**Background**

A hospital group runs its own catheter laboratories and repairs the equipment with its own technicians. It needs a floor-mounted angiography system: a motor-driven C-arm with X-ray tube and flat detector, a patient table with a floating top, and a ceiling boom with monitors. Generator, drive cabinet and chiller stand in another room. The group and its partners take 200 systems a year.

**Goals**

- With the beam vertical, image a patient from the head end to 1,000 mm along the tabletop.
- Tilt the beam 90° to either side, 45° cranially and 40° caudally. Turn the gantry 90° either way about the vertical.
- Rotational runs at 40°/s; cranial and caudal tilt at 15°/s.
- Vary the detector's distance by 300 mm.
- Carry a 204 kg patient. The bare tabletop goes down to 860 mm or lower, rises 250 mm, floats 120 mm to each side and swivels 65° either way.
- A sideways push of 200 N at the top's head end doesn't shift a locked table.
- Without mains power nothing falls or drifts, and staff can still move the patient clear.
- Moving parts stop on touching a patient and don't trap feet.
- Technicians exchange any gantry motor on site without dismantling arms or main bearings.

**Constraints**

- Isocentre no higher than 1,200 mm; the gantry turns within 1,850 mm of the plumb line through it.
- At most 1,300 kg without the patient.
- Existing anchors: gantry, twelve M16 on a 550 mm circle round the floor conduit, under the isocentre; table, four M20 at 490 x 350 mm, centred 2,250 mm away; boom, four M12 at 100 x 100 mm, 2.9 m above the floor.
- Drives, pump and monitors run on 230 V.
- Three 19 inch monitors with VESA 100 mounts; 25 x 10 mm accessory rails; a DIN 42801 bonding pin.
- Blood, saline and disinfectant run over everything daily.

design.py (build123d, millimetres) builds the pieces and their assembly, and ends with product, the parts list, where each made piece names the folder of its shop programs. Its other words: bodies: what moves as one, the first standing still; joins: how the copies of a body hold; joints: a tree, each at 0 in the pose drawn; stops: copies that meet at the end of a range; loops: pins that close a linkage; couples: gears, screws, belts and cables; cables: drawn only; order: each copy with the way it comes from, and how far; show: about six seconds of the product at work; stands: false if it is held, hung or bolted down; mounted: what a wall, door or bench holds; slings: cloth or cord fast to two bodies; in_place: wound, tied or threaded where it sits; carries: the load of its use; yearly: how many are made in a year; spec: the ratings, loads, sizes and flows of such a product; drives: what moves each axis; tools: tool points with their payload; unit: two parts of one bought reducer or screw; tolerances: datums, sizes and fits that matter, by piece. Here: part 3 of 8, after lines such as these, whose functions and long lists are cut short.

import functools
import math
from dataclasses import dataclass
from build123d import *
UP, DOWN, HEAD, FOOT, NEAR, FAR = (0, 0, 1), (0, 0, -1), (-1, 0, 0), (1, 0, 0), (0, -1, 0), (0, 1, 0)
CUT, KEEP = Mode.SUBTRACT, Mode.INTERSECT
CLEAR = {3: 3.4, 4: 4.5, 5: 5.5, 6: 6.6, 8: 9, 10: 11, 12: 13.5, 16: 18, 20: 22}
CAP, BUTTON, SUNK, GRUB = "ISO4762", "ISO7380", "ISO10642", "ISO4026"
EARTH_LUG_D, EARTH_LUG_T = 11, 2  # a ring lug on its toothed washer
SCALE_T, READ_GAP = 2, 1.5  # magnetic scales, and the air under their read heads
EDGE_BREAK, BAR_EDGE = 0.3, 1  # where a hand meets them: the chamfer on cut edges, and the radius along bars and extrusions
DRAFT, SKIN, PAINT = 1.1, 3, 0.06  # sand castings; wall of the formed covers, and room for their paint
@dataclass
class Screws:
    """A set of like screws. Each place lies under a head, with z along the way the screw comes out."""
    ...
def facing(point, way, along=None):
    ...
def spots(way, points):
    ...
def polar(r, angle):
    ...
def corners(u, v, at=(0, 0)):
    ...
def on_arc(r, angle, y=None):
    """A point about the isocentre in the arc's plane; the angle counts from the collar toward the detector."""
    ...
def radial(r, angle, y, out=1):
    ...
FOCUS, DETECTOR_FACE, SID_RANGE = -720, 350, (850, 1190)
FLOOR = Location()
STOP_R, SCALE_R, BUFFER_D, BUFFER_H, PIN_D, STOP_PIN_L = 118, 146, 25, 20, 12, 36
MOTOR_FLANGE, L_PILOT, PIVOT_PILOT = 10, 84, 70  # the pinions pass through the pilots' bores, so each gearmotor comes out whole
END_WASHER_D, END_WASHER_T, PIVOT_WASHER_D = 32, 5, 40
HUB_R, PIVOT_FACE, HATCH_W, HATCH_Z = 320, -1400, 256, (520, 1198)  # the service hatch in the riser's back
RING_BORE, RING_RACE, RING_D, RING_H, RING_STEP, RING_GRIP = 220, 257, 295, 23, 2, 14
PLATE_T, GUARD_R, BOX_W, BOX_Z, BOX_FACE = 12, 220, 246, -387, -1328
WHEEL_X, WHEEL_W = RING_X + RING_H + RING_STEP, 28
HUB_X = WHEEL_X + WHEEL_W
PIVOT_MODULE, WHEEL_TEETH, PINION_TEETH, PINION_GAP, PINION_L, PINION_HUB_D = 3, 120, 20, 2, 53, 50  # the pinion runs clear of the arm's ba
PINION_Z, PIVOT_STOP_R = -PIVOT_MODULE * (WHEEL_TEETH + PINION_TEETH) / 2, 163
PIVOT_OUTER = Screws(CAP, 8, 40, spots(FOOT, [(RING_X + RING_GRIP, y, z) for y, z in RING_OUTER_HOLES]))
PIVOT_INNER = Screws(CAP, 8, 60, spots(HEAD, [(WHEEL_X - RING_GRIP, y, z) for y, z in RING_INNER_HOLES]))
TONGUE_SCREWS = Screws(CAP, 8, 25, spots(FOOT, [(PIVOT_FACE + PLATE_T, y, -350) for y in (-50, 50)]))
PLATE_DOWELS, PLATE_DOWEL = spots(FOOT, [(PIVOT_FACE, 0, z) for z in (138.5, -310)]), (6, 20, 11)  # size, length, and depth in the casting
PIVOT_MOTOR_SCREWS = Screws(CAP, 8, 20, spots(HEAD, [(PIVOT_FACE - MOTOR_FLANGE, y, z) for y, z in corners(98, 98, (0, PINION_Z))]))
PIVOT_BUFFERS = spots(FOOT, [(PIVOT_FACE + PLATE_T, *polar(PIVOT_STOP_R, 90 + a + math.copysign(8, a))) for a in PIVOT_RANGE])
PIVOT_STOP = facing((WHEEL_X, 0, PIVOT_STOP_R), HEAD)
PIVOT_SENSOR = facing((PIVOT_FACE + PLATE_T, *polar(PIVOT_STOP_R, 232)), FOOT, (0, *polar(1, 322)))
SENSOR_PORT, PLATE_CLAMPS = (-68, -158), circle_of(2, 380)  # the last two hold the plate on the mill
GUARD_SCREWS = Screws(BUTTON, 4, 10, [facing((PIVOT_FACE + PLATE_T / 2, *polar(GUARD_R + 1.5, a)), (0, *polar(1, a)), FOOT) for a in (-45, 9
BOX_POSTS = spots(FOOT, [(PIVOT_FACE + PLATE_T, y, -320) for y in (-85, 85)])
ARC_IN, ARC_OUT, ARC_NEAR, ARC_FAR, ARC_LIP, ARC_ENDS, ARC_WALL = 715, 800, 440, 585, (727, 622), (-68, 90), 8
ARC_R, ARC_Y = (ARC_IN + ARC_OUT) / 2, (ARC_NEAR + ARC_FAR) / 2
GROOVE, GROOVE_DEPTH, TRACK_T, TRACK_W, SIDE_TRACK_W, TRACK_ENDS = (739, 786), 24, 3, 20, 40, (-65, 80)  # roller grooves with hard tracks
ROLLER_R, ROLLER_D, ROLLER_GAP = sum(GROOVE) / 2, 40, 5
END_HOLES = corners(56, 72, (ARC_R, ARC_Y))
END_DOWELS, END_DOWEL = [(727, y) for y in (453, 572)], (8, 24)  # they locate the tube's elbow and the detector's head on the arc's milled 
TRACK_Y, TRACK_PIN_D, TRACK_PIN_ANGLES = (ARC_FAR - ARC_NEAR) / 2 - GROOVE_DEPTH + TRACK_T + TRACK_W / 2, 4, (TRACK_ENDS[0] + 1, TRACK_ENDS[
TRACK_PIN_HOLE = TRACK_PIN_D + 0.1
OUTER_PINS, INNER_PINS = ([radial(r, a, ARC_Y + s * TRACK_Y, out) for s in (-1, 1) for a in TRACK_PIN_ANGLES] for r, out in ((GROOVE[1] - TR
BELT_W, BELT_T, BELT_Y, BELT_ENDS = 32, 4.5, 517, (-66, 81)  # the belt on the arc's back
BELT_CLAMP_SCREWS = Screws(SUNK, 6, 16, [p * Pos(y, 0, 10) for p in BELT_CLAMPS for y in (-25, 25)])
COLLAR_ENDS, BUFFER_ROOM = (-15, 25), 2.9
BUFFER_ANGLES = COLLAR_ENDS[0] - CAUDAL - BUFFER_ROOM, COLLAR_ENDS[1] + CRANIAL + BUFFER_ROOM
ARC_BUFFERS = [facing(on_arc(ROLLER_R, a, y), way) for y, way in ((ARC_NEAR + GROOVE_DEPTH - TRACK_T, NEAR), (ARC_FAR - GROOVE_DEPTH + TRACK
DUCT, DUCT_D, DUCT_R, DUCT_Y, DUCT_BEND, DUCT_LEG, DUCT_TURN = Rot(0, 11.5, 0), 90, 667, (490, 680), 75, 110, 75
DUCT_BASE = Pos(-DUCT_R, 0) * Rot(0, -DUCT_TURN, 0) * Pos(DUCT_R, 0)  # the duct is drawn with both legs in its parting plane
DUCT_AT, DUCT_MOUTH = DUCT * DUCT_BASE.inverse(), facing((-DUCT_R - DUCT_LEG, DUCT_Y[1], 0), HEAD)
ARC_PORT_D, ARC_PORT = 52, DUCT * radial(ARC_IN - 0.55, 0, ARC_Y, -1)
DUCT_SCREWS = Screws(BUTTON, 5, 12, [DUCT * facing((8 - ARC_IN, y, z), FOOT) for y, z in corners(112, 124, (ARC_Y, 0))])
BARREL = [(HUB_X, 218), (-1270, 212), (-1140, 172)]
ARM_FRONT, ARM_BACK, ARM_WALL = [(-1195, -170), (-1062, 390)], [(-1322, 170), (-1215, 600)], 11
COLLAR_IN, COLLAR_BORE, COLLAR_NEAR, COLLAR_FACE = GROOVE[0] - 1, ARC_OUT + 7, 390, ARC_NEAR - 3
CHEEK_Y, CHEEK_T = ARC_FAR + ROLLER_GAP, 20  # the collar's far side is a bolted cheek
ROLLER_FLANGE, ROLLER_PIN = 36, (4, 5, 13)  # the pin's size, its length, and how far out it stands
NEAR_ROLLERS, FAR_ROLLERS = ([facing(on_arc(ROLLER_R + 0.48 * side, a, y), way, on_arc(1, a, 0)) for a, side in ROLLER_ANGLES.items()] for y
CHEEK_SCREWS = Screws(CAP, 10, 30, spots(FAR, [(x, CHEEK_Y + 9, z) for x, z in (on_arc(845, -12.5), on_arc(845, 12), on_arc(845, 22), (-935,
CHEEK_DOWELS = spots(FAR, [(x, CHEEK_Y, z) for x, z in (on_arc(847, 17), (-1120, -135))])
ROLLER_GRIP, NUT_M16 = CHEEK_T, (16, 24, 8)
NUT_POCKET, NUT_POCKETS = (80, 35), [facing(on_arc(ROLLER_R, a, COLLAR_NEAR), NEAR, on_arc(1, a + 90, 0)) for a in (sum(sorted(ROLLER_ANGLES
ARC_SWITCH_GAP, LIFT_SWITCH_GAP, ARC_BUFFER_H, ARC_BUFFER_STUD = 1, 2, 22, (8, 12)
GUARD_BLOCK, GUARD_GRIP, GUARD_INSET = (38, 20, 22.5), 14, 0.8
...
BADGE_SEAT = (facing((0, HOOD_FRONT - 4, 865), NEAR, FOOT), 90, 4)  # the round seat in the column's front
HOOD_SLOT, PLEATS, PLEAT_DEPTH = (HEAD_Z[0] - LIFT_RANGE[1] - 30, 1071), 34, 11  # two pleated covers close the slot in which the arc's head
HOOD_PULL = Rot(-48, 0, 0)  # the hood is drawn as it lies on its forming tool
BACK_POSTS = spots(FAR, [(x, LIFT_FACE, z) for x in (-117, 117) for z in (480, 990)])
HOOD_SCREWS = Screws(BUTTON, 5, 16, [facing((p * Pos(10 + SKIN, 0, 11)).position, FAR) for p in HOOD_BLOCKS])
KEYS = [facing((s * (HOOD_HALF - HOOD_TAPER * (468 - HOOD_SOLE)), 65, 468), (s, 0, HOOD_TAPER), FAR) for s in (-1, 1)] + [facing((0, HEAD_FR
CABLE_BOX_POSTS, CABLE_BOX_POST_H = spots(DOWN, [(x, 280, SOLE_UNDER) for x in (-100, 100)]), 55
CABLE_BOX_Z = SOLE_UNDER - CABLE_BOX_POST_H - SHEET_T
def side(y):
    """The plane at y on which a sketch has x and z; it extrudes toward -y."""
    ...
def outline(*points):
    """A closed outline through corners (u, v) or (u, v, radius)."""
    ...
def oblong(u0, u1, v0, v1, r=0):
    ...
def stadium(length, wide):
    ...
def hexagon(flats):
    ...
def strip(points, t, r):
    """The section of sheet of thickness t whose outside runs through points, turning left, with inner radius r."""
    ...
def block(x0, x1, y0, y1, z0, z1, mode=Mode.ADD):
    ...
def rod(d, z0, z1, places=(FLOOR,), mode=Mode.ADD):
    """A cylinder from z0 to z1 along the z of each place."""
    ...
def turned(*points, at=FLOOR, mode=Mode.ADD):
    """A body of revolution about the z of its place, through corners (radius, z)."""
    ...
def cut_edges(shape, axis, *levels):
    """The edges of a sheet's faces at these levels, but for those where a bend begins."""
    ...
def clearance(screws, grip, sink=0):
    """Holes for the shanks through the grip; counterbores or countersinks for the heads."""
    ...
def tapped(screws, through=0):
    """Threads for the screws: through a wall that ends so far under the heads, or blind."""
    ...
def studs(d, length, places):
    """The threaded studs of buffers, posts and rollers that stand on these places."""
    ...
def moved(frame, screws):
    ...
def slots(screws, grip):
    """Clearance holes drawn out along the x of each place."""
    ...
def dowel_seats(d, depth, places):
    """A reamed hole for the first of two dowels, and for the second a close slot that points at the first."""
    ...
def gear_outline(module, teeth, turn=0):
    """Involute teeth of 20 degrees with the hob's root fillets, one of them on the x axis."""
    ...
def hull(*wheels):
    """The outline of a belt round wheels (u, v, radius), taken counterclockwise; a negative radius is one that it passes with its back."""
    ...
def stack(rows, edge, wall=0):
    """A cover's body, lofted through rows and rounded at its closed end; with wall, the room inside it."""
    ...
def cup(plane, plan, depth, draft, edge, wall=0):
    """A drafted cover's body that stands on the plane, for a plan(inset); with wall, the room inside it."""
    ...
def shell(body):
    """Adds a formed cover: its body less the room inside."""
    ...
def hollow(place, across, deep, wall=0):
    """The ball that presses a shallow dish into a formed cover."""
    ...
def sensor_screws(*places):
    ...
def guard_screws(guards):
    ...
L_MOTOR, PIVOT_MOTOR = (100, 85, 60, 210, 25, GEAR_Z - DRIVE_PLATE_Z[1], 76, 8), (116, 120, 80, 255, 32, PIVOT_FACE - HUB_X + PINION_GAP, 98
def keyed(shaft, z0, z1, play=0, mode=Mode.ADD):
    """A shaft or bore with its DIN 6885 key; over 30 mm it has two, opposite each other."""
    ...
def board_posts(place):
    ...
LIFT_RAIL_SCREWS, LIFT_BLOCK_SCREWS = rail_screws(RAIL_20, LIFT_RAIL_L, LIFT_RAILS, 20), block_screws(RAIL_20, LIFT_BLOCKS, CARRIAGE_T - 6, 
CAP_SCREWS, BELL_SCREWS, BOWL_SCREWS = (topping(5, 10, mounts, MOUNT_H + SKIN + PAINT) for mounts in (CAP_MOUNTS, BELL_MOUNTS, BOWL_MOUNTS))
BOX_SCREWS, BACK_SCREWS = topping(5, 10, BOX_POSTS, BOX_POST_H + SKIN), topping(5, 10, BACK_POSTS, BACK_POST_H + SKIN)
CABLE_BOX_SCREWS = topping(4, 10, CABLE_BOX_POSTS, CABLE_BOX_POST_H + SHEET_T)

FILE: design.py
def make_pivot_plate():
    axis = facing((PIVOT_FACE, 0, 0), FOOT)
    with BuildPart() as plate:
        with BuildSketch(Plane.YZ.offset(PIVOT_FACE)):
            Circle(GUARD_R)
            add(oblong(-105, 105, BOX_Z + 12, 0, 15))
            fillet(vertices().filter_by(lambda v: -200 < v.Y < -180), 12)
        extrude(amount=PLATE_T)
        rod(RING_RACE + 1, 0, PLATE_T, [axis], CUT)
        rod(RING_D + 0.06, PLATE_T - RING_STEP, PLATE_T, [axis], CUT)
        rod(PIVOT_PILOT, 0, PLATE_T, [axis * Pos(0, PINION_Z)], CUT)
        rod(11, 0, PLATE_T, [axis * Pos(SENSOR_PORT)], CUT)
        dowel_seats(PLATE_DOWEL[0], PLATE_T, PLATE_DOWELS)
        rod(CLEAR[8], 0, PLATE_T, [axis * Pos(p) for p in PLATE_CLAMPS], CUT)
        for screws, grip in ((PIVOT_OUTER, 30), (TONGUE_SCREWS, PLATE_T)):
            clearance(screws, grip)
        for screws in (PIVOT_MOTOR_SCREWS, studs(10, 10, PIVOT_BUFFERS), studs(5, 8, BOX_POSTS), sensor_screws(PIVOT_SENSOR)):
            tapped(screws, through=30)
        tapped(GUARD_SCREWS)
    return plate.part


WHEEL_AT = facing((WHEEL_X, 0, 0), FOOT, DOWN)
WHEEL_BORE, HUB_PILOT = 186, 210


def make_pivot_wheel():
    with BuildPart() as wheel:
        extrude(gear_outline(PIVOT_MODULE, WHEEL_TEETH), WHEEL_W)
        turned((0, -3), (RING_BORE / 2 - 0.55, -3), (RING_BORE / 2 - 0.05, -2.5), (RING_BORE / 2 - 0.05, 0), (HUB_PILOT / 2 - 0.05, WHEEL_W), (HUB_PILOT / 2 - 0.05, WHEEL_W + 3.5), (HUB_PILOT / 2 - 0.55, WHEEL_W + 4), (0, WHEEL_W + 4))
        rod(WHEEL_BORE, -3, WHEEL_W + 4, mode=CUT)
        clearance(moved(WHEEL_AT.inverse(), PIVOT_INNER), 50)
        rod(PIN_D, -WHEEL_W, 0, [WHEEL_AT.inverse() * PIVOT_STOP], CUT)
    return wheel.part


def make_pivot_pinion():
    """Its hub reaches back into the pivot's plate, for two long keys."""
    with BuildPart() as gear:
        extrude(gear_outline(PIVOT_MODULE, PINION_TEETH), WHEEL_W)
        rod(PINION_HUB_D, WHEEL_W, PINION_L)
        keyed(PIVOT_MOTOR[4], 0, PINION_L, 0.3, CUT)
        rod(PIVOT_WASHER_D + 1, 0, END_WASHER_T, mode=CUT)
    return gear.part


GUARD_X = (PIVOT_FACE, HUB_X - 2)
GUARD_GAP = 70  # degrees left open for the pinion's box


def make_pivot_guard(dressed=True):
    with BuildPart() as guard:
        revolve(facing((0, 0, 0), FOOT, (0, *polar(1, GUARD_GAP / 2 - 90))) * Plane.XZ.location * oblong(GUARD_R, GUARD_R + SHEET_T, *GUARD_X), Axis.X, 360 - GUARD_GAP)
        if dressed:
            chamfer(cut_edges(guard.part, Axis.X, *GUARD_X), EDGE_BREAK)
        clearance(GUARD_SCREWS, 2)
    return guard.part


def pinion_box_body(wall=0):
    return cup(Plane.YZ.offset(PIVOT_FACE), lambda i: oblong(-BOX_W / 2 + i, BOX_W / 2 - i, BOX_Z + i, -120 - i, 20 - i), BOX_FACE - PIVOT_FACE, 3, 12, wall)


def make_pinion_box():
    with BuildPart() as box:
        shell(pinion_box_body)
        rod(2 * GUARD_R + 8, PIVOT_FACE, BOX_FACE, [facing((0, 0, 0), FOOT)], CUT)
        clearance(BOX_SCREWS, SKIN)
    return box.part


# ---- Offset arm
def arm_side_view(inset=0):
    """The beam and the collar's ends, seen across the arc."""
    low, high = (a - math.copysign(inset / 14.5, a) for a in COLLAR_ENDS)
    back = ARM_TOP[0][0]
    return outline(on_arc(680, low), (*on_arc(885 - inset, low), 42 - inset), (-965 + inset / 3, -160 + inset, 110 + inset), (-1150, -170 + inset, 400), (back, -205 + inset), (back, ARM_TOP[0][1] - inset), (ARM_TOP[1][0] + inset / 2, ARM_TOP[1][1] - inset, 130 + inset), (*on_arc(895 - inset, high), 55 - inset), on_arc(680, high))


def arm_beam(inset, far):
    """The beam and the collar, drafted from the parting plane, but for the collar's near face, which the core forms."""
    (x0, y0), (x1, y1) = ARM_FRONT
    front, back, near = lambda y: x0 + (x1 - x0) * (y - y0) / (y1 - y0) - 1.03 * inset, ARM_BACK[0][0] + 5 + inset, y1 + inset
    plan = outline((back, 0), (front(0), 0), (front(near), near), (-590, near), (-590, far), (ARM_BACK[1][0] + inset, far), (back, ARM_BACK[0][1], 150))
    with BuildPart() as beam:
        extrude(plan, 450, taper=DRAFT)
        block(x1 - 50, -605, near, near + 30, 0, 450)
        fillet(beam.edges().sort_by_distance((front(near) - 4, near, 225))[0], 140 + inset)
        mirror(about=Plane.XY)
    return beam.part


def arm_body(inset=0, far=ARM_BACK[1][1], edge=0):
    (x0, y0), (x1, y1) = ARM_FRONT
    with BuildPart() as barrel:
        with BuildSketch(Plane.XY):
            with BuildLine():
                ThreePointArc(*[(x, r - inset) for x, r in BARREL])
                Polyline((BARREL[2][0], BARREL[2][1] - inset), (BARREL[2][0], 0), (HUB_X, 0), (HUB_X, BARREL[0][1] - inset))
            make_face()
        revolve(axis=Axis.X)
        for s in (-1, 1):
            normal = Vector(y1 - y0, x0 - x1, 0).normalized() + Vector(0, 0, s * math.tan(math.radians(DRAFT)))
            split(bisect_by=Plane((x0 - 1.03 * inset, y0, 0), z_dir=normal), keep=Keep.BOTTOM)
    with BuildPart() as body:
        add(arm_beam(inset, far))
        extrude(side(0) * arm_side_view(inset), 700, both=True, mode=KEEP)
        if edge:
            near_side = body.edges().filter_by(lambda e: 20 < e.center().Y and max(v.Y for v in e.vertices()) < 420 and e.center().X > ARM_BACK[0][0] + 0.3 * e.center().Y + 40)
            fillet(near_side.filter_by(lambda e: min(abs(v.Z) for v in e.vertices()) > 100 and min(v.X for v in e.vertices()) < -690 and abs(e.tangent_at(0.5).Y) < 0.99), edge)
        add(barrel.part)
    return body.part


def nut_pocket(grow=0):
    return stadium(*(size + 2 * grow for size in NUT_POCKET))


def make_pocket_plug():
    with BuildPart() as plug:
        extrude(nut_pocket(2), 1)
        extrude(nut_pocket(0.2), -10)
    return plug.part


def drive_window():
    return outline((-1160, -100, 15), (-770, -100), (-770, 115), (-1160, 115, 15))


@functools.cache
def offset_arm_room():
    """The core: the hollow, the way through the hub, the drive's window and the arc's channel."""
    across = facing((0, 0, 0), FAR)
    with BuildPart() as room:
        add(arm_body(ARM_WALL, CHEEK_Y - 24))
        block(HUB_X + 28, 0, -300, 700, -500, 500, KEEP)
        rod(2 * (COLLAR_BORE + ARM_WALL), 0, 700, [across], CUT)
        rod(WHEEL_BORE, -40, 40, [facing((HUB_X, 0, 0), FOOT)])
        extrude(side(BELT_Y - 28) * drive_window(), -(CHEEK_Y - BELT_Y + 70))
        with BuildSketch(side(COLLAR_FACE)):
            Circle(COLLAR_BORE)
            add(oblong(-900, -560, -300, 440), mode=KEEP)
        extrude(amount=-(CHEEK_Y - ARC_NEAR + 45))
        with BuildSketch(side(COLLAR_NEAR - 20)):
            Circle(COLLAR_IN)
            add(oblong(-900, -560, -300, 440), mode=KEEP)
        extrude(amount=-100)
        for pocket in NUT_POCKETS:
            extrude(pocket * nut_pocket(), COLLAR_NEAR - ARC_NEAR + ROLLER_GAP + ROLLER_GRIP)
    return room.part


ARM_EDGE = 22


def make_offset_arm():
    with BuildPart() as arm:
        add(arm_body(edge=ARM_EDGE))
        block(HUB_X, 0, -300, CHEEK_Y, -500, 500, KEEP)
        add(offset_arm_room(), mode=CUT)
        rod(HUB_PILOT, 0, 5, [facing((HUB_X, 0, 0), FOOT)], CUT)
        tapped(PIVOT_INNER)
        tapped(CHEEK_SCREWS, through=50)
        rod(10, -15, 0, CHEEK_DOWELS, CUT)
        rod(ROLLER_FLANGE + 2, 0, 3, NEAR_ROLLERS, CUT)
        roller_seats(NEAR_ROLLERS)
        tapped(guard_screws(NEAR_GUARDS))
    return arm.part


def make_cheek(dressed=True):
    """The arc's drive comes out through the window, while the rollers go on holding the arc."""
    window = outline((-1138, -50, 8), (-955, -50, 20), (-880, -99, 20), (-799, -99, 8), (-799, 99, 8), (-880, 99, 20), (-975, 34, 20), (-1138, 34, 8))
    with BuildPart() as cheek:
        with BuildSketch(side(CHEEK_Y)):
            add(arm_side_view())
            Circle(COLLAR_IN, mode=CUT)
            add(oblong(ARM_BACK[1][0], 0, -500, 500), mode=KEEP)
            add(window, mode=CUT)
        extrude(amount=-CHEEK_T)
        rod(HOSE_PORT_D, -CHEEK_T, 0, [HOSE_PORT], CUT)
        if dressed:
            chamfer(cut_edges(cheek.part, Axis.Y, CHEEK_Y), EDGE_BREAK)
        clearance(CHEEK_SCREWS, CHEEK_T, sink=CHEEK_T)
        if dressed:
            chamfer(cut_edges(cheek.part, Axis.Y, CHEEK_Y + CHEEK_T), EDGE_BREAK)
        rod(SMALL_PORT_D, -CHEEK_T, 0, [CHEEK_PORT], CUT)
        rod(10, 0, CHEEK_T, CHEEK_DOWELS, CUT)
        roller_seats(FAR_ROLLERS)
        tapped(guard_screws(FAR_GUARDS))
        tapped(ARC_PLATE_SCREWS, through=40)
        tapped(studs(12, 20, ARC_SWITCHES), through=CHEEK_T)
        tapped(CHEEK_EARTH)
        tapped(studs(8, 14, [HOSE_GUIDE]))
    return cheek.part


def make_hose_guide():
    ring = GUIDE_RING * facing((0, 0, 0), FOOT)
    with BuildPart() as guide:
        rod(8, -14, 0)
        extrude(hexagon(17), 8)
        rod(12, 8, GUIDE_H)
        turned((HOSE_D / 2 + 3, -12, 4), (HOSE_D / 2 + 12, -12, 2), (HOSE_D / 2 + 12, 12, 2), (HOSE_D / 2 + 3, 12, 4), at=ring)
    return guide.part


def make_arc_drive_plate():
    with BuildPart() as plate:
        extrude(side(ARC_PLATE_Y) * outline((-1145, -62, 12), (-1000, -62, 20), (-965, -98, 20), (-880, -128, 20), (-782, -128, 12), (-782, 128, 12), (-880, 128, 20), (-965, 98, 20), (-1005, 43, 20), (-1145, 43, 12)), -ARC_PLATE_T)
        chamfer(cut_edges(plate.part, Axis.Y, ARC_PLATE_Y + ARC_PLATE_T), EDGE_BREAK)
        clearance(IDLER_POST_SCREWS, ARC_PLATE_T)
        rod(POST_SPIGOT[0], -POST_SPIGOT[1] - 0.5, 0, BELT_IDLERS, CUT)
        clearance(SHOE_POST_SCREWS, ARC_PLATE_T)
        slots(ARC_PLATE_SCREWS, ARC_PLATE_T)
        slots(ARC_MOTOR_SCREWS, ARC_PLATE_T)
    return plate.part


@functools.cache
def make_roller():
    """A combined track roller: the large wheel takes radial load and is set by an eccentric sleeve; the small one in its face takes the side load and is set by a screw through the stud."""
    reach, flange, (pin, long, out) = ROLLER_GAP + GROOVE_DEPTH - TRACK_T - 0.03, ROLLER_FLANGE / 2, ROLLER_PIN
    with BuildPart() as roller:
        turned((0, -ROLLER_GRIP - 10), (8, -ROLLER_GRIP - 10), (8, 0), (flange, 0), (flange, ROLLER_GAP + 1), (ROLLER_D / 2, ROLLER_GAP + 1, 1.5), (ROLLER_D / 2, reach - 2.5, 1.5), (0, reach - 2.5))
        rod(16, -4, 4, [facing((0, 0, reach - 8), FOOT)])
        rod(pin, -long, 0, [Pos(out, 0)])
    return roller.part


def roller_seats(rollers):
    pin, long, out = ROLLER_PIN
    rod(16, -ROLLER_GRIP, 0, rollers, CUT)
    rod(pin + 0.2, -long - 2, 0, [p * Pos(out, 0) for p in rollers], CUT)


@functools.cache
def make_groove_guard():
    with BuildPart() as guard:
        extrude(oblong(-GUARD_BLOCK[0] / 2, GUARD_BLOCK[0] / 2, -GUARD_BLOCK[1] / 2, GUARD_BLOCK[1] / 2, 2), GUARD_BLOCK[2])
        clearance(guard_screws([FLOOR]), GUARD_GRIP, sink=GUARD_BLOCK[2])
    return guard.part


def make_idler_post():
    r, (spigot, long), top = IDLER_POST_D / 2, POST_SPIGOT, IDLER_POST_H
    with BuildPart() as post:
        turned((0, -long), (spigot / 2 - 0.52, -long), (spigot / 2 - 0.02, 0.5 - long), (spigot / 2 - 0.02, 0), (r - 0.5, 0), (r, 0.5), (r, top - 3), (r - 1, top - 2), (12, top - 2), (12, top), (0, top))
        tapped(Screws(CAP, IDLER_POST_SCREWS.d, IDLER_POST_SCREWS.length, [facing((0, 0, -ARC_PLATE_T), DOWN)]))
        tapped(studs(12, 18, [Pos(0, 0, top)]))
    return post.part


def make_shoe_post():
    with BuildPart() as post:
        block(SHOE_POST_X - SHOE_POST[0] / 2, SHOE_POST_X + SHOE_POST[0] / 2, SHOE_Y[1], ARC_PLATE_Y, -SHOE_POST[1] / 2, SHOE_POST[1] / 2)
        for screws in (SHOE_POST_SCREWS, SHOE_SCREWS, sensor_screws(ARC_SENSOR)):
            tapped(screws)
    return post.part


def shoe_outline():
    with BuildSketch() as shoe:
        add(oblong(SHOE_POST_X - 11, -ARC_OUT, -SHOE_HALF, SHOE_HALF))
        Circle(SHOE_R, mode=CUT)
        with Locations(*[(p.position.X, p.position.Z) for p in BELT_IDLERS]):
            Circle(IDLER_D / 2 + 5.5, mode=CUT)
    return shoe.sketch


def make_belt_shoe():
    with BuildPart() as shoe:
        extrude(side(SHOE_Y[1]) * shoe_outline(), SHOE_Y[1] - SHOE_Y[0])
        clearance(SHOE_SCREWS, SHOE_Y[1] - SHOE_Y[0], sink=8)
    return shoe.part


def make_idler_axle():
    with BuildPart() as axle:
        turned((0, -18), (6, -18), (6, 0), (11, 0), (11, 2), (8, 2), (8, 36), (11, 36), (11, 39), (0, 39))
    return axle.part


def make_belt_idler():
    r, flange = IDLER_D / 2, IDLER_D / 2 + 4
    with BuildPart() as idler:
        turned((8.03, 2.1), (13, 2.1), (13, 0.6), (flange, 0.6), (flange, 2.1), (r, 2.1), (r, 35.9), (flange, 35.9), (flange, 37.4), (13, 37.4), (13, 35.9), (8.03, 35.9))
    return idler.part

def make_drive_belt():
    # Toothed inside for the pulley and outside for the belt on the arc's back; all belts are drawn without teeth
    (u0, v0), (u1, v1) = ((p.position.X, p.position.Z) for p in BELT_IDLERS)
    loop = lambda t: hull((u0, v0, IDLER_D / 2 + t), (0, 0, -(ARC_OUT + 2 * BELT_T - t - 1e-4)), (u1, v1, IDLER_D / 2 + t), (PULLEY_X, 0, PULLEY_D / 2 - 1 + t))
    with BuildPart() as belt:
        extrude(side(BELT_Y) * loop(BELT_T), DRIVE_BELT_W / 2, both=True)
        extrude(side(BELT_Y) * loop(0), DRIVE_BELT_W / 2, both=True, mode=CUT)
    return belt.part


# ---- C-arc
def swept(section, ends, mode=Mode.ADD):
    """A section of (radius, y) taken round the isocentre."""
    revolve(Rot(0, ends[0], 0) * Plane((0, 0, 0), x_dir=HEAD, z_dir=DOWN).location * section, Axis.Y, ends[1] - ends[0], mode=mode)


def arc_section(stock=0):
    """The extrusion: a box with a roller groove in each side, a screw boss in each corner, and a lip that hides the far cheek. The stock is milled from the grooves after bending."""
    (g0, g1), deep, wall, (lip_r, lip_y) = (GROOVE[0] + stock, GROOVE[1] - stock), GROOVE_DEPTH, ARC_WALL, ARC_LIP
    skin = [(g0 - EDGE_BREAK, ARC_NEAR), (g0, ARC_NEAR + EDGE_BREAK), (g0, ARC_NEAR + deep - stock), (g1, ARC_NEAR + deep - stock), (g1, ARC_NEAR + EDGE_BREAK), (g1 + EDGE_BREAK, ARC_NEAR), (ARC_OUT, ARC_NEAR, 4)]
    void = [(ARC_IN + wall, ARC_NEAR + 46), (ARC_IN + 24, ARC_NEAR + 46), (ARC_IN + 24, ARC_NEAR + deep + wall), (ARC_OUT - 24, ARC_NEAR + deep + wall), (ARC_OUT - 24, ARC_NEAR + 46), (ARC_OUT - wall, ARC_NEAR + 46)]
    both = lambda half: half + [(r, 2 * ARC_Y - y, *rest) for r, y, *rest in half[::-1]]
    with BuildSketch() as section:
        add(outline((ARC_IN, ARC_NEAR, 6), *both(skin), (lip_r, ARC_FAR, 3), (lip_r, lip_y, 4), (ARC_IN, lip_y, 4)))
        add(outline(*both(void)), mode=CUT)
    return section.sketch


def make_arc():
    with BuildPart() as arc:
        swept(arc_section(), ARC_ENDS)
        tapped(HEAD_SCREWS)
        tapped(ELBOW_SCREWS)
        tapped(BELT_CLAMP_SCREWS)
        tapped(DUCT_SCREWS)
        tapped(studs(*ARC_BUFFER_STUD, ARC_BUFFERS), through=TRACK_T + ARC_WALL + 1)
        rod(END_DOWEL[0], -END_DOWEL[1] / 2 - 1, 0, ELBOW_DOWELS + HEAD_DOWELS, CUT)
        rod(TRACK_PIN_HOLE, 0, 30, OUTER_PINS + INNER_PINS, CUT)
        rod(ARC_PORT_D, -2, ARC_WALL + 2, [DUCT * radial(ARC_IN, 0, ARC_Y)], CUT)
    return arc.part


def track(r0, r1, wide, d, holes):
    with BuildPart() as part:
        swept(oblong(r0, r1, -wide / 2, wide / 2), TRACK_ENDS)
        rod(d, -TRACK_T, TRACK_T, holes, CUT)
    return part.part


def pinned_track(r):
    return track(r, r + TRACK_T, TRACK_W, TRACK_PIN_HOLE, [radial(r + TRACK_T / 2, a, 0) for a in TRACK_PIN_ANGLES])


def make_outer_track():
    return pinned_track(GROOVE[1] - TRACK_T)


def make_inner_track():
    return pinned_track(GROOVE[0])


def make_side_track():
    with BuildPart() as part:
        add(track(ROLLER_R - SIDE_TRACK_W / 2, ROLLER_R + SIDE_TRACK_W / 2, TRACK_T, CLEAR[8], spots(FAR, [on_arc(ROLLER_R, a, 0) for a in BUFFER_ANGLES])))
        for r, *ends in TRACK_NOTCHES:
            edge = ROLLER_R + math.copysign(SIDE_TRACK_W / 2, r - ROLLER_R)
            swept(oblong(edge - NOTCH_DEPTH, edge + NOTCH_DEPTH, -TRACK_T, TRACK_T), sorted(ends), CUT)
    return part.part


def make_arc_belt():
    with BuildPart() as belt:
        swept(oblong(ARC_OUT, ARC_OUT + BELT_T, BELT_Y - BELT_W / 2, BELT_Y + BELT_W / 2), BELT_ENDS)
    return belt.part


def make_arc_scale():
    with BuildPart() as tape:
        swept(oblong(ARC_OUT, ARC_OUT + SCALE_T, ARC_SCALE_Y - 5, ARC_SCALE_Y + 5), ARC_SCALE_ENDS)
    return tape.part


def make_belt_clamp():
    with BuildPart() as clamp:
        extrude(oblong(-35, 35, -20, 20, 4), 10)
        block(-BELT_W / 2 - 0.5, BELT_W / 2 + 0.5, -20, 20, 0, BELT_T - 0.2, CUT)
        clearance(Screws(SUNK, 6, 16, [Pos(x, 0, 10) for x in (-25, 25)]), 10)
    return clamp.part


def duct_tube(d, past=0):
    start, turn = DUCT_Y
    with BuildPart() as tube:
        with BuildLine() as path:
            FilletPolyline((-DUCT_R, start), (-DUCT_R, turn), (-DUCT_R - DUCT_LEG - past, turn), radius=DUCT_BEND)
        with BuildSketch(side(start)):
            with Locations((-DUCT_R, 0)):
                Circle(d / 2)
        sweep(path=path.line)
        turned((0, 0), (d / 2, 0), (d / 2, d / 2, d / 2 - 1), (0, d / 2), at=facing((-DUCT_R, start, 0), NEAR, DOWN))
    return tube.part


@functools.cache
def duct_body():
    with BuildPart() as base:
        with BuildSketch(side(ARC_NEAR + 2)):
            Circle(ARC_IN)
            add(outline((-800, -76), (12 - ARC_IN, -76), (14 - ARC_IN, 0), (12 - ARC_IN, 76), (-800, 76)), mode=KEEP)
        extrude(amount=-(ARC_LIP[1] - ARC_NEAR - 8))
    with BuildPart() as body:
        add(DUCT_BASE * base.part)
        add(duct_tube(DUCT_D))
    return body.part


def duct_room():
    with BuildPart() as room:
        add(duct_tube(DUCT_D - 10, 30))
        rod(ARC_PORT_D + 8, -40, 30, [DUCT_BASE * radial(ARC_IN, 0, ARC_Y)])
    return room.part


def make_duct():
    with BuildPart() as duct:
        add(duct_body())
        add(duct_room(), mode=CUT)
        clearance(moved(DUCT_AT.inverse(), DUCT_SCREWS), 7, sink=12)
    return duct.part


# ---- Tube end
def elbow_body(inset=0, start=-330, end=ELBOW_END - 4):
    half, grow = ELBOW_W / 2 - inset, inset - 2
    plan = outline((start, ARC_NEAR + grow), (-half, ARC_NEAR + grow, 90 + inset), (-half, end), (half, end), (half, ELBOW_FAR - inset, 300 - inset), (start, ELBOW_FAR - inset))
    with BuildPart() as body:
        extrude(Plane.XY.offset(ELBOW_PARTING) * plan, 100, both=True, taper=DRAFT)
        split(bisect_by=Plane.XY.offset(ELBOW_TOP - inset), keep=Keep.BOTTOM)
        split(bisect_by=Plane(ELBOW_SOLE).offset(inset), keep=Keep.TOP)
        rims = [e for f in body.faces() if abs(f.normal_at().Z) > 0.9 for e in f.edges() if e.center().X > start + 5 and e.center().Y > end + 5]
        fillet(rims, 6 if inset else 16)
    return body.part


ELBOW_PARTING, KEY_WAY = -720, (11, 100, 380)  # a straight driver reaches the two inner screws of the flange through a hole in the far wall and a notch in the sole


def elbow_room():
    """The core: the hollow, the lid's opening, the cables' ports and the seats of the flange's screws."""
    with BuildPart() as room:
        add(elbow_body(ELBOW_WALL, end=ELBOW_END + 30))
        split(bisect_by=Plane(ARC_LOW_END).offset(-ELBOW_FLANGE), keep=Keep.BOTTOM)
        extrude(ELBOW_SOLE * Pos(0, 0, -30) * outline(*ELBOW_LID), 50)
        extrude(ELBOW_SOLE * Pos(273, END_HOLES[0][1], -30) * stadium(92, KEY_WAY[0] + 1), 50)
        rod(44, -40, 30, [ARC_LOW_END * Pos(-ARC_R, ARC_Y)])
        rod(19, 0, 14, ELBOW_SCREWS.places)
        extrude(CRADLE_PORT_AT * Pos(0, 0, -30) * stadium(*CRADLE_PORT_SIZE), 75)
    return room.part


def make_elbow():
    with BuildPart() as elbow:
        add(elbow_body())
        split(bisect_by=Plane(ARC_LOW_END), keep=Keep.BOTTOM)
        split(bisect_by=side(ELBOW_END), keep=Keep.BOTTOM)
        add(elbow_room(), mode=CUT)
        clearance(ELBOW_SCREWS, ELBOW_FLANGE)
        rod(*KEY_WAY, [ELBOW_SCREWS.places[1]], CUT)
        dowel_seats(END_DOWEL[0], END_DOWEL[1] / 2 + 1, ELBOW_DOWELS)
        tapped(CRADLE_SCREWS, through=50)
        tapped(ELBOW_LID_SCREWS)
    return elbow.part


def make_elbow_lid():
    with BuildPart() as lid:
        with BuildSketch():
            add(outline(*ELBOW_LID))
            offset(amount=15)
        extrude(amount=-SHEET_T)
        chamfer(cut_edges(lid.part, Axis.Z, -SHEET_T), EDGE_BREAK)
        clearance(moved(ELBOW_SOLE.inverse(), ELBOW_LID_SCREWS), SHEET_T)
    return lid.part


def make_cradle():
    top = PORT_Z + CRADLE_T
    with BuildPart() as cradle:
        extrude(Plane.YZ * strip([(ELBOW_END, CRADLE_LOW), (ELBOW_END, top), (CRADLE_NEAR, top)], CRADLE_T, 20), CRADLE_W / 2, both=True)
        rod(50, PORT_Z, top, mode=CUT)
        extrude(CRADLE_PORT_AT * stadium(*CRADLE_PORT_SIZE), -CRADLE_T, mode=CUT)
        for screws in (CRADLE_SCREWS, TUBE_SCREWS, TANK_SCREWS):
            clearance(screws, CRADLE_T)
        tapped(COOLER_SCREWS, through=30)
        tapped(COLLIMATOR_SCREWS, through=30)
        tapped(CRADLE_EARTH, through=EARTH_LUG_T + CRADLE_T)
    return cradle.part


def hv_cone(place, play=0, mode=Mode.ADD):
    """A high-voltage plug's insulator; silicone grease fills the play in its socket."""
    turned((0, 0), (18 + play, 0), (15 + play, -HV_DEPTH - play), (0, -HV_DEPTH - play), at=place, mode=mode)


def make_xray_tube():
    """Rotating-anode tube in its oil-filled housing, with beam port, clamp bands, two high-voltage sockets and the stator's gland."""
    with BuildPart() as tube:
        turned((0, -250), (48, -250), (54, -215), (64, -215), (72, -85), (76, -85), (76, -70), (73, -70), (73, 70), (76, 70), (76, 85), (72, 85), (64, 215), (54, 215), (48, 250), (0, 250), at=facing((0, 0, TUBE_AXIS), FOOT))
        rod(136, PORT_Z - 50, PORT_Z)
        rod(56, -100, 0, HV_SOCKETS)
        for socket in HV_SOCKETS:
            hv_cone(socket, 0.4, CUT)
        rod(22, 0, 18, [STATOR_GLAND])
        rod(26, -40, 0, BOWL_MOUNTS[:2])
        turned((0, PORT_Z), (22, PORT_Z), (12, PORT_Z - 30), (0, PORT_Z - 30), mode=CUT)
        tapped(TUBE_SCREWS)
        tapped(studs(5, 8, BOWL_MOUNTS[:2]))
    return tube.part


def make_tank():
    with BuildPart() as tank:
        extrude(Plane.XY.offset(PORT_Z) * oblong(-TANK_HALF, TANK_HALF, 100, 184, 20), -128)
        for socket in HV_SOCKETS:
            hv_cone(socket)
        rod(TANK_THREAD[0], 0, TANK_THREAD[1], TANK_SOCKETS)
        rod(26, -40, 0, BOWL_MOUNTS[2:])
        tapped(TANK_SCREWS)
        tapped(studs(5, 8, BOWL_MOUNTS[2:]))
    return tank.part


@functools.cache
def make_tank_plug():
    """Its cable leaves along x."""
    d, long, outlet = TANK_PLUG
    with BuildPart() as plug:
        turned((0, 0), (d / 2, 0), (d / 2, long, 6), (0, long))
        rod(28, 0, outlet, [facing((0, 0, long - 22), FOOT)])
        rod(TANK_THREAD[0], 0, TANK_THREAD[1] + 1, mode=CUT)
    return plug.part


def make_port_liner():
    """It keeps the cables off the cradle's edge; its ribs are drawn as one face, a little over the port."""
    u, v = CRADLE_PORT_SIZE
    with BuildPart() as liner:
        extrude(stadium(u + 0.4, v + 0.4), -CRADLE_T)
        extrude(Plane.XY.offset(-CRADLE_T) * stadium(u + 6, v + 6), -2)
        extrude(stadium(u - 4, v - 4), -CRADLE_T - 2, mode=CUT)
    return liner.part


@functools.cache
def make_proximity_unit():
    with BuildPart() as unit:
        extrude(oblong(-24, 24, -16, 16, 3), 18)
        clearance(sensor_screws(FLOOR), 12, sink=6)
    return unit.part


def make_cooler():
    low = PORT_Z + CRADLE_T
    with BuildPart() as cooler:
        extrude(Plane.XY.offset(low) * oblong(-96, 96, 135, 165, 5), 10)
        extrude(Plane.XY.offset(low) * oblong(-76, 76, 110, 195, 12), 150)
        rod(16, 0, 12, [facing((s * 76, 170, low + 75), (s, 0, 0)) for s in (-1, 1)])
        rod(16, 0, 12, [COOLER_SOCKET])
        clearance(COOLER_SCREWS, 10)
    return cooler.part


def make_collimator():
    low, top = PORT_Z + CRADLE_T, NECK_Z - SKIN - MOUNT_H
    with BuildPart() as collimator:
        extrude(Plane.XY.offset(low) * oblong(-124, 124, -85, 85, 10), 10)
        extrude(Plane.XY.offset(low + 10) * oblong(-95, 95, -62, 95, 15), top - low - 10)
        block(-45, 45, -45, 45, top - 12, top, CUT)
        clearance(COLLIMATOR_SCREWS, 10)
        tapped(studs(5, 8, BELL_MOUNTS))
        tapped(sensor_screws(TUBE_PROXIMITY))
    return collimator.part


def tube_notch():
    wide, top, low = TUBE_NOTCH
    return oblong(-wide / 2, wide / 2, low, top)


@functools.cache
def tube_bell_body(wall=0):
    return stack(TUBE_BELL, 12, wall) - hollow(*BELL_SCOOP, wall)


def ball_path(body, line, steps):
    """The middle of the ball that cuts a line into a cover's foot end."""
    hits = [max(body.find_intersection_points(Axis(line @ (k / steps), FOOT)), key=lambda hit: hit[0].X) for k in range(steps + 1)]
    points = [at + normal * (PANEL_BALL / 2 - PANEL_DEPTH) for at, normal in hits]
    return Edge.make_spline([2 * points[0] - points[1], *points, 2 * points[-1] - points[-2]])


def grooves(line, steps):
    """What the ball cuts along its path, on both ends of a cover."""
    groove = loft([Plane(line @ t, (line % t).cross(Vector(FOOT)), line % t) * Rot(0, 0, 90) * Circle(PANEL_BALL / 2) for t in (k / steps for k in range(steps + 1))])
    return [groove, groove.mirror(Plane.YZ)]


@functools.cache
def tube_panel_line():
    (y0, y1, low), top = TUBE_PANEL, NECK_Z - 20
    return ball_path(tube_bell_body(), FilletPolyline((0, y0 - 8, top), (0, y0 + 8, low), (0, y1 - 8, low), (0, y1 + 8, top), radius=55), 24)


def make_tube_bell():
    lines = grooves(tube_panel_line(), 80)
    with BuildPart() as bell:
        shell(tube_bell_body)
        add(lines, mode=CUT)
        extrude(side(ELBOW_END - 40) * tube_notch(), -120, mode=CUT)
        rod(110, NECK_Z - 10, NECK_Z + 1, mode=CUT)
        rod(7, NECK_Z - 10, NECK_Z + 1, [Pos(BAND_PORT)], CUT)
        clearance(BELL_SCREWS, SKIN + 1)
    return bell.part


@functools.cache
def tube_bowl_body(wall=0):
    _, x0, x1, y0, y1, r = TUBE_BELL[0]
    return cup(Plane((0, 0, SEAM_Z - 1), x_dir=HEAD, z_dir=DOWN), lambda i: oblong(x0 + i, x1 - i, y0 + i, y1 - i, r - i), SEAM_Z - 1 - TUBE_SOLE + MOUNT_H + SKIN, 4, 118, wall)


def make_tube_bowl():
    with BuildPart() as bowl:
        shell(tube_bowl_body)
        extrude(side(ELBOW_END - 40) * tube_notch(), -120, mode=CUT)
        rod(15, -40, 0, [BOWL_PORT], CUT)
        clearance(BOWL_SCREWS, SKIN + 1)
    return bowl.part


def make_tube_band():
    _, x0, x1, y0, y1, r = TUBE_BELL[-1]
    with BuildPart() as band:
        extrude(Plane.XY.offset(NECK_Z) * oblong(x0 + 2, x1 - 2, y0 + 2, y1 - 2, r - 2), BAND_H)
        extrude(Plane.XY.offset(NECK_Z) * oblong(x0 + 26, x1 - 26, y0 + 26, y1 - 26, r - 26), BAND_H, mode=CUT)
    return band.part


@functools.cache
def collimator_cap_body(wall=0):
    return stack(COLLIMATOR_CAP, 30, wall) - hollow(*CAP_SCOOP, wall)


def cap_lines():
    return [ball_path(collimator_cap_body(), Edge.make_line((0, *a), (0, *b)), 12) for a, b in CAP_LINES]


def make_collimator_cap():
    lines = [groove for line in cap_lines() for groove in grooves(line, 12)]
    ends = [Pos(s * end.X, end.Y, end.Z) * Solid.make_sphere(PANEL_BALL / 2 + 0.02) for end in (line @ 1 for line in cap_lines()) for s in (-1, 1)]
    with BuildPart() as cap:
        shell(collimator_cap_body)
        add(ends, mode=CUT)
        add(lines, mode=CUT)
        rod(CAP_PLUG_D, -2 * SKIN, 0, CAP_PLUGS, CUT)
    return cap.part


# ---- Detector end
def make_arc_head():
    with BuildPart() as head:
        block(0, HEAD_T, CARRIAGE_Y, ARC_LIP[1], *HEAD_Z)
        rod(44, 0, 62, [facing((0, ARC_Y, ARC_R), FOOT)], CUT)
        rod(30, 0, ARC_Y - CARRIAGE_Y, [HEAD_PORT], CUT)
        clearance(HEAD_SCREWS, ELBOW_FLANGE, sink=HEAD_T)
        dowel_seats(END_DOWEL[0], END_DOWEL[1] / 2 + 1, HEAD_DOWELS)
        tapped(CARRIAGE_SCREWS)
        tapped(WEIGHT_SCREWS)
    return head.part


def make_trim_weight():
    with BuildPart() as weight:
        extrude(Plane.YZ.offset(HEAD_T) * weight_outline(), WEIGHT_T)
        clearance(WEIGHT_SCREWS, WEIGHTS * WEIGHT_T)
    return weight.part


def weight_outline():
    return oblong(ARC_NEAR, ARC_LIP[1], HEAD_Z[0] + 3, HEAD_Z[1] - 3, 8)


def make_end_weight():
    with BuildPart() as weight:
        extrude(Plane.YZ.offset(HEAD_T + (WEIGHTS - 1) * WEIGHT_T) * weight_outline(), WEIGHT_T)
        clearance(WEIGHT_SCREWS, WEIGHT_T, sink=WEIGHT_T)
        tapped(ARC_CAP_SCREWS, through=20)
    return weight.part


def make_arc_cap():
    (x0, x1), (z0, z1), near, far, bend = ARC_CAP_X, ARC_CAP_Z, HOOD_BACK + 4, ARC_LIP[1] + 8, 2 * SHEET_T
    with BuildPart() as cap:
        extrude(side(near) * strip([(-25, z0), (x1, z0), (x1, z1), (x0, z1)], SHEET_T, SHEET_T), near - far + bend)
        extrude(Plane.XY.offset(z0 + bend) * strip([(x1, near), (x1, far), (x0, far)], SHEET_T, SHEET_T), z1 - z0 - 2 * bend)
        clearance(ARC_CAP_SCREWS, SHEET_T)
    return cap.part


def make_arc_bumper():
    (x0, x1), top = ARC_CAP_X, ARC_CAP_Z[0]
    with BuildPart() as bumper:
        extrude(Plane.YZ.offset(x0) * outline((505, top, 2), (520, top - 24, 12), (690, top - 30, 6), (672, top - 6, 8), (ARC_LIP[1] + 8, top + 22, 2), (ARC_LIP[1] + 8, top)), x1 - x0 + 6)
    return bumper.part


def make_carriage_plate():
    with BuildPart() as plate:
        extrude(side(CARRIAGE_Y) * oblong(-CARRIAGE_W / 2, CARRIAGE_W / 2, *HEAD_Z, 10), CARRIAGE_T)
        rod(30, -CARRIAGE_T, 0, [HEAD_PORT], CUT)
        clearance(CARRIAGE_SCREWS, CARRIAGE_T)
        clearance(NUT_BLOCK_SCREWS, CARRIAGE_T)
        clearance(LIFT_BLOCK_SCREWS, CARRIAGE_T, sink=CARRIAGE_T)
    return plate.part


def make_nut_block():
    with BuildPart() as part:
        extrude(Plane.XY.offset(NUT_Z) * oblong(-25, 25, LIFT_SCREW_Y - 24, CARRIAGE_Y - CARRIAGE_T), NUT_H / 2, both=True)
        rod(28, 0, 2000, [Pos(0, LIFT_SCREW_Y)], CUT)
        tapped(NUT_BLOCK_SCREWS)
        tapped(NUT_SCREWS)
    return part.part


def make_ball_nut(screw, body, flange, thick, length, holes):
    """A flanged ball nut; its flange lies under z = 0."""
    with BuildPart() as nut:
        rod(flange, -thick, 0)
        rod(body, 0, length)
        rod(screw + 0.1, -thick, length, mode=CUT)
        clearance(holes, thick)
    return nut.part


def make_lift_screw():
    low, high = SUPPORT_Z
    with BuildPart() as screw:
        rod(16, low + 12.5, high - 12.5)
        rod(12, low - 12.5, high + 12.5)
        rod(18, low - 20, low - 12.5)
        keyed(BRAKE_SHAFT, high + 12.5, high + 32.5)
        rod(10, LIFT_PULLEY_Z, low)
        keyed(10, LIFT_PULLEY_Z, LIFT_PULLEY_Z + 16)
    return screw.part


def make_screw_support(braked=False):
    """A pillow block with its ball bearings, for a 12 mm journal at 25 mm height."""
    with BuildPart() as support:
        block(-30, 30, -7, 25, -12.5, 12.5)
        block(-17, 17, -18, 0, -12.5, 12.5)
        rod(12.04, -13, 13, mode=CUT)
        clearance(Screws(CAP, 6, 0, spots(NEAR, [(x, -7, 0) for x in (-23, 23)])), 32)
        if braked:
            tapped(moved(Pos(0, 0, 12.5), SCREW_BRAKE_SCREWS))
    return support.part


def make_screw_brake():
    d, high = SCREW_BRAKE
    with BuildPart() as brake:
        rod(d, 0, high)
        rod(BRAKE_SHAFT + 5, 0, 1, mode=CUT)
        rod(20.1, 1, high - 2, mode=CUT)
        clearance(SCREW_BRAKE_SCREWS, high, sink=high)
    return brake.part


def make_screw_brake_hub():
    with BuildPart() as hub:
        rod(20, 1.05, SCREW_BRAKE[1] - 2.05)
        keyed(BRAKE_SHAFT, 0, SCREW_BRAKE[1], 0.3, CUT)
    return hub.part


BELT_POCKET_DEPTH = 11


def belt_pocket():
    """Room for the screw's pulley; its floor keeps fingers from the belt."""
    return oblong(-38, 50, 500, LIFT_PULLEY_Z + 22, 10)


def make_lift_plate():
    front = LIFT_FACE - LIFT_T
    with BuildPart() as plate:
        with BuildSketch(side(LIFT_FACE)):
            add(outline((-LIFT_W / 2, LIFT_Z[0] + 8), (LIFT_W / 2, LIFT_Z[0] + 8), (LIFT_W / 2, LIFT_Z[1], 25), (-LIFT_W / 2, LIFT_Z[1], 25)))
            add(outline((-29, SUPPORT_Z[0] + 16, 8), (29, SUPPORT_Z[0] + 16, 8), (29, 628, 8), (66, 628, 8), (66, SUPPORT_Z[1] - 16, 8), (-29, SUPPORT_Z[1] - 16, 8)), mode=CUT)
        extrude(amount=LIFT_T)
        extrude(side(front) * belt_pocket(), -BELT_POCKET_DEPTH, mode=CUT)
        for screws in (LIFT_RAIL_SCREWS, SUPPORT_SCREWS, LIFT_BRACKET_SCREWS, studs(5, 8, BACK_POSTS), studs(12, 20, LIFT_SWITCHES)):
            tapped(screws, through=60)
        tapped(TRAY_SCREWS)
        tapped(LIFT_EARTH)
        tapped(sensor_screws(LIFT_PROXIMITY))
        tapped(studs(3, 6, board_posts(LIFT_BOARD)))
    return plate.part


def make_motor_bracket():
    x, y, z = LIFT_MOTOR
    wall = LIFT_FACE - LIFT_T
    with BuildPart() as bracket:
        extrude(Plane.YZ.offset(x) * outline((wall, z - 6), (wall, z + 74), (wall - 6, z + 74), (wall - 6, z), (wall - 80, z), (wall - 80, z - 6)), 35, both=True)
        extrude(Pos(LIFT_MOTOR) * stadium(50.2 + 2 * ADJUST, 50.2), -6, mode=CUT)
        slots(LIFT_MOTOR_SCREWS, 6)
        clearance(LIFT_BRACKET_SCREWS, 6)
    return bracket.part


def make_lift_motor():
    with BuildPart() as motor:
        extrude(oblong(-30, 30, -30, 30, 4), 90)
        rod(54, 90, 135)
        rod(50, -3, 0)
        rod(20, 0, 40, [facing((0, 0, 112), NEAR)])
        rod(10.1, -3, 20, mode=CUT)
        rod(5, 0, 14, [Pos(p) for p in corners(50, 50)], CUT)
    return motor.part


def make_lift_rotor():
    low = LIFT_PULLEY_Z - LIFT_MOTOR[2]
    with BuildPart() as rotor:
        rod(10, low, 20)
        keyed(10, low, low + 16)
    return rotor.part


def make_lift_belt():
    small, large = (teeth * 5 / math.pi / 2 - 0.5 for teeth in LIFT_PULLEY_TEETH)
    loop = lambda t: Plane.XY.offset(LIFT_PULLEY_Z + 0.5) * hull((0, LIFT_SCREW_Y, large + t), (*LIFT_MOTOR[:2], small + t))
    with BuildPart() as belt:
        extrude(loop(1.7), 15)
        extrude(loop(0), 15, mode=CUT)
    return belt.part


def make_detector_tray():
    half, back = LIFT_W / 2 + TRAY_T, LIFT_FACE + 6
    with BuildPart() as tray:
        extrude(side(back) * strip([(-half, 590), (-half, TRAY_Z), (half, TRAY_Z), (half, 590)], TRAY_T, 7), back - TRAY_NEAR)
        extrude(Plane.YZ * outline((TRAY_NEAR, TRAY_Z + 45), (260, TRAY_Z + 100), (330, 590), (330, 700), (TRAY_NEAR, 700)), half, both=True, mode=CUT)
        rod(44, TRAY_Z, TRAY_Z + TRAY_T, [TRAY_PORT], CUT)
        clearance(TRAY_SCREWS, TRAY_T)
        clearance(DETECTOR_SCREWS, TRAY_T)
        for screws in (studs(4, 6, CABLE_BOX_POSTS), SOLE_SCREWS):
            tapped(screws, through=SHEET_T + TRAY_T)
    return tray.part


def make_hood_sole():
    inset = HOOD_RIM_W + 1
    half, front, r = HOOD_HALF - inset, HEAD_FRONT + inset, HOOD_EDGE - inset
    with BuildPart() as sole:
        extrude(Plane.XY.offset(SOLE_UNDER) * outline((-half, front, r), (half, front, r), (half, HOOD_BACK - 0.5, 3), (-half, HOOD_BACK - 0.5, 3)), SHEET_T)
        rod(17, -10, 0, DETECTOR_SCREWS.places, CUT)
        rod(48, SOLE_UNDER, TRAY_Z, [TRAY_PORT], CUT)
        rod(CLEAR[4], -SHEET_T, 0, CABLE_BOX_POSTS + SOLE_SCREWS.places, CUT)
    return sole.part


def detector_plan(grow=0):
    return oblong(-150 - grow, 150 + grow, DETECTOR_Y - 150 - grow, DETECTOR_Y + 150 + grow, 30 + grow)


def make_detector():
    """The flat panel with its scatter grid; the field is 205 square."""
    with BuildPart() as detector:
        extrude(Plane.XY.offset(DETECTOR_FACE) * detector_plan(), DETECTOR_SKIRT[-1][0] - SKIN - DETECTOR_FACE)
        extrude(Plane.XY.offset(DETECTOR_FACE) * oblong(-112, 112, -112, 112, 6), -4)
        rod(16, -TRAY_T - 10, -TRAY_T, DETECTOR_SCREWS.places)
        tapped(DETECTOR_SCREWS)
    return detector.part


@functools.cache
def detector_skirt_body(wall=0):
    return stack(DETECTOR_SKIRT, 8, wall)


SKIRT_PORT = facing((-50, 180, 402), FAR)


def make_detector_skirt():
    with BuildPart() as skirt:
        shell(detector_skirt_body)
        rod(17, -15, 0, DETECTOR_SCREWS.places, CUT)
        rod(25, 0, 30, [SKIRT_PORT], CUT)
    return skirt.part


def make_skirt_gasket():
    """Drawn at its free height; the sole squeezes it by a third, and so holds the skirt down on the detector."""
    with BuildPart() as gasket:
        with BuildSketch(Plane.XY.offset(SOLE_UNDER - (GASKET_GAP + GASKET_FREE) / 2)):
            add(detector_plan())
            add(detector_plan(-GASKET_FREE), mode=CUT)
        extrude(amount=GASKET_FREE)
    return gasket.part


def detector_rim_body(wall=0):
    half, (inset, down), plane = RIM / 2, RIM_STEP, Plane((0, DETECTOR_Y, RIM_Z[1]), x_dir=HEAD, z_dir=DOWN)
    plan = lambda i: oblong(i - half, half - i, i - half, half - i, 58 - i)
    return cup(plane, plan, down, 5, 3.5, wall) + cup(plane, lambda i: plan(i + inset), RIM_Z[1] - RIM_Z[0], 5, 9, wall)


def make_detector_rim():
    with BuildPart() as rim:
        shell(detector_rim_body)
    return rim.part


def make_contact_strip():
    with BuildPart() as part:
        extrude(Plane.XY.offset(DETECTOR_FACE) * oblong(-140, 140, -124, 165, 30), RIM_Z[0] + SKIN - DETECTOR_FACE)
        extrude(Plane.XY.offset(DETECTOR_FACE) * oblong(-125, 125, -114, 150, 8), -20, mode=CUT)
    return part.part


def make_side_edge():
    """It trips when the rim is pushed a millimetre from any side, and gives 15."""
    with BuildPart() as edge:
        with BuildSketch(Plane.XY.offset(DETECTOR_FACE)):
            add(detector_plan(27))
            add(detector_plan(), mode=CUT)
        extrude(amount=RIM_Z[1] - DETECTOR_FACE)
    return edge.part

def make_cable_box():
    half, near, far, top = 150, 210, 350, SOLE_UNDER - 1
    with BuildPart() as box:
        extrude(side(far - 2 * SHEET_T) * strip([(-half, top), (-half, CABLE_BOX_Z), (half, CABLE_BOX_Z), (half, top)], SHEET_T, SHEET_T), far - near - 2 * SHEET_T)
        extrude(Plane.YZ * strip([(near, CABLE_BOX_Z), (far, CABLE_BOX_Z), (far, top)], SHEET_T, SHEET_T), half - 2 * SHEET_T, both=True)
        clearance(CABLE_BOX_SCREWS, SHEET_T)
    return box.part


@functools.cache
def hood_body(wall=0, back=HOOD_BACK, sole=HOOD_SOLE):
    """The lift's L-shaped hood: a column with a round crown, and the head over the detector."""
    w = wall
    profile = outline((back, sole), (back, HOOD_TOP - w), (HOOD_FRONT + w, HOOD_TOP - w, 200 - w), (HOOD_FRONT - 8 + w, 622 - 0.87 * w, 60 + w), (HEAD_FRONT + w, 562 - 0.85 * w, 76 - w), (HEAD_FRONT + w, sole))
    with BuildPart() as body:
        extrude(Plane.YZ * profile, 250, both=True)
        for s in (-1, 1):
            split(bisect_by=Plane((s * (HOOD_HALF - w), 0, HOOD_SOLE), z_dir=(-s, 0, -HOOD_TAPER)))
        fillet([e for f in body.faces() if abs(f.normal_at().X) > 0.9 for e in f.edges() if e.center().Y < back - 1 and e.center().Z > sole + 1], HOOD_EDGE - w)
        add(hollow(*HOOD_DISH, w), mode=CUT)
        add(hollow(*BADGE_SEAT, w), mode=CUT)
    return body.part


def make_hood():
    with BuildPart() as hood:
        add(HOOD_PULL * hood_body())
        add(HOOD_PULL * hood_body(SKIN, HOOD_BACK + 10, HOOD_SOLE - 10), mode=CUT)
        rod(7, -2 * SKIN, 0, [HOOD_PULL * key for key in KEYS], CUT)
    return hood.part


def make_hood_back():
    half, top = lambda z: HOOD_HALF - SKIN - 1 - HOOD_TAPER * (z - HOOD_SOLE), HOOD_TOP - SKIN - 1
    with BuildPart() as back:
        with BuildSketch(side(HOOD_BACK)):
            add(outline((-half(HOOD_SOLE), HOOD_SOLE), (half(HOOD_SOLE), HOOD_SOLE), (half(top), top, HOOD_EDGE), (-half(top), top, HOOD_EDGE)))
            add(oblong(-4, HEAD_T + 4, *HOOD_SLOT, 3), mode=CUT)
        extrude(amount=SKIN)
        chamfer(cut_edges(back.part, Axis.Y, HOOD_BACK), EDGE_BREAK)
        clearance(BACK_SCREWS, SKIN)
        clearance(HOOD_SCREWS, SKIN)
    return back.part


def make_bellows(z0, z1):
    """Coated fabric between two self-adhesive end strips."""
    near, step, fold = HOOD_BACK - PLEAT_DEPTH, (z1 - z0 - 2) / PLEATS, 1.5
    folds = [(near + (PLEAT_DEPTH - fold) * (k % 2), z0 + 1 + step * k) for k in range(PLEATS + 1)]
    with BuildPart() as bellows:
        extrude(Plane.YZ.offset(HEAD_T / 2) * outline(*[(y + fold, z) for y, z in folds], *folds[::-1]), HEAD_T / 2 + 1, both=True)
        for z in (z0, z1 - 1):
            block(-1, HEAD_T + 1, near, HOOD_BACK, z, z + 1)
    return bellows.part


def make_hood_block():
    with BuildPart() as part:
        block(-10, 10, -20, 20, 0, 20)
        rod(5, -10, 10, [facing((0, 0, 11), FOOT)], CUT)
    return part.part


def hood_rim_section():
    """Across the rim, from its inside: the lower outer edge is rounded."""
    w, h = HOOD_RIM_W / 2, HOOD_RIM_H / 2
    return outline((-w, -h), (w, -h, 10), (w, h), (-w, h))


HOOD_RIM = [(x * (HOOD_HALF - HOOD_RIM_W / 2), y, HOOD_SOLE - HOOD_RIM_H / 2) for x, y in ((1, HOOD_BACK), (1, HEAD_FRONT + HOOD_RIM_W / 2), (-1, HEAD_FRONT + HOOD_RIM_W / 2), (-1, HOOD_BACK))], HOOD_EDGE - HOOD_RIM_W / 2
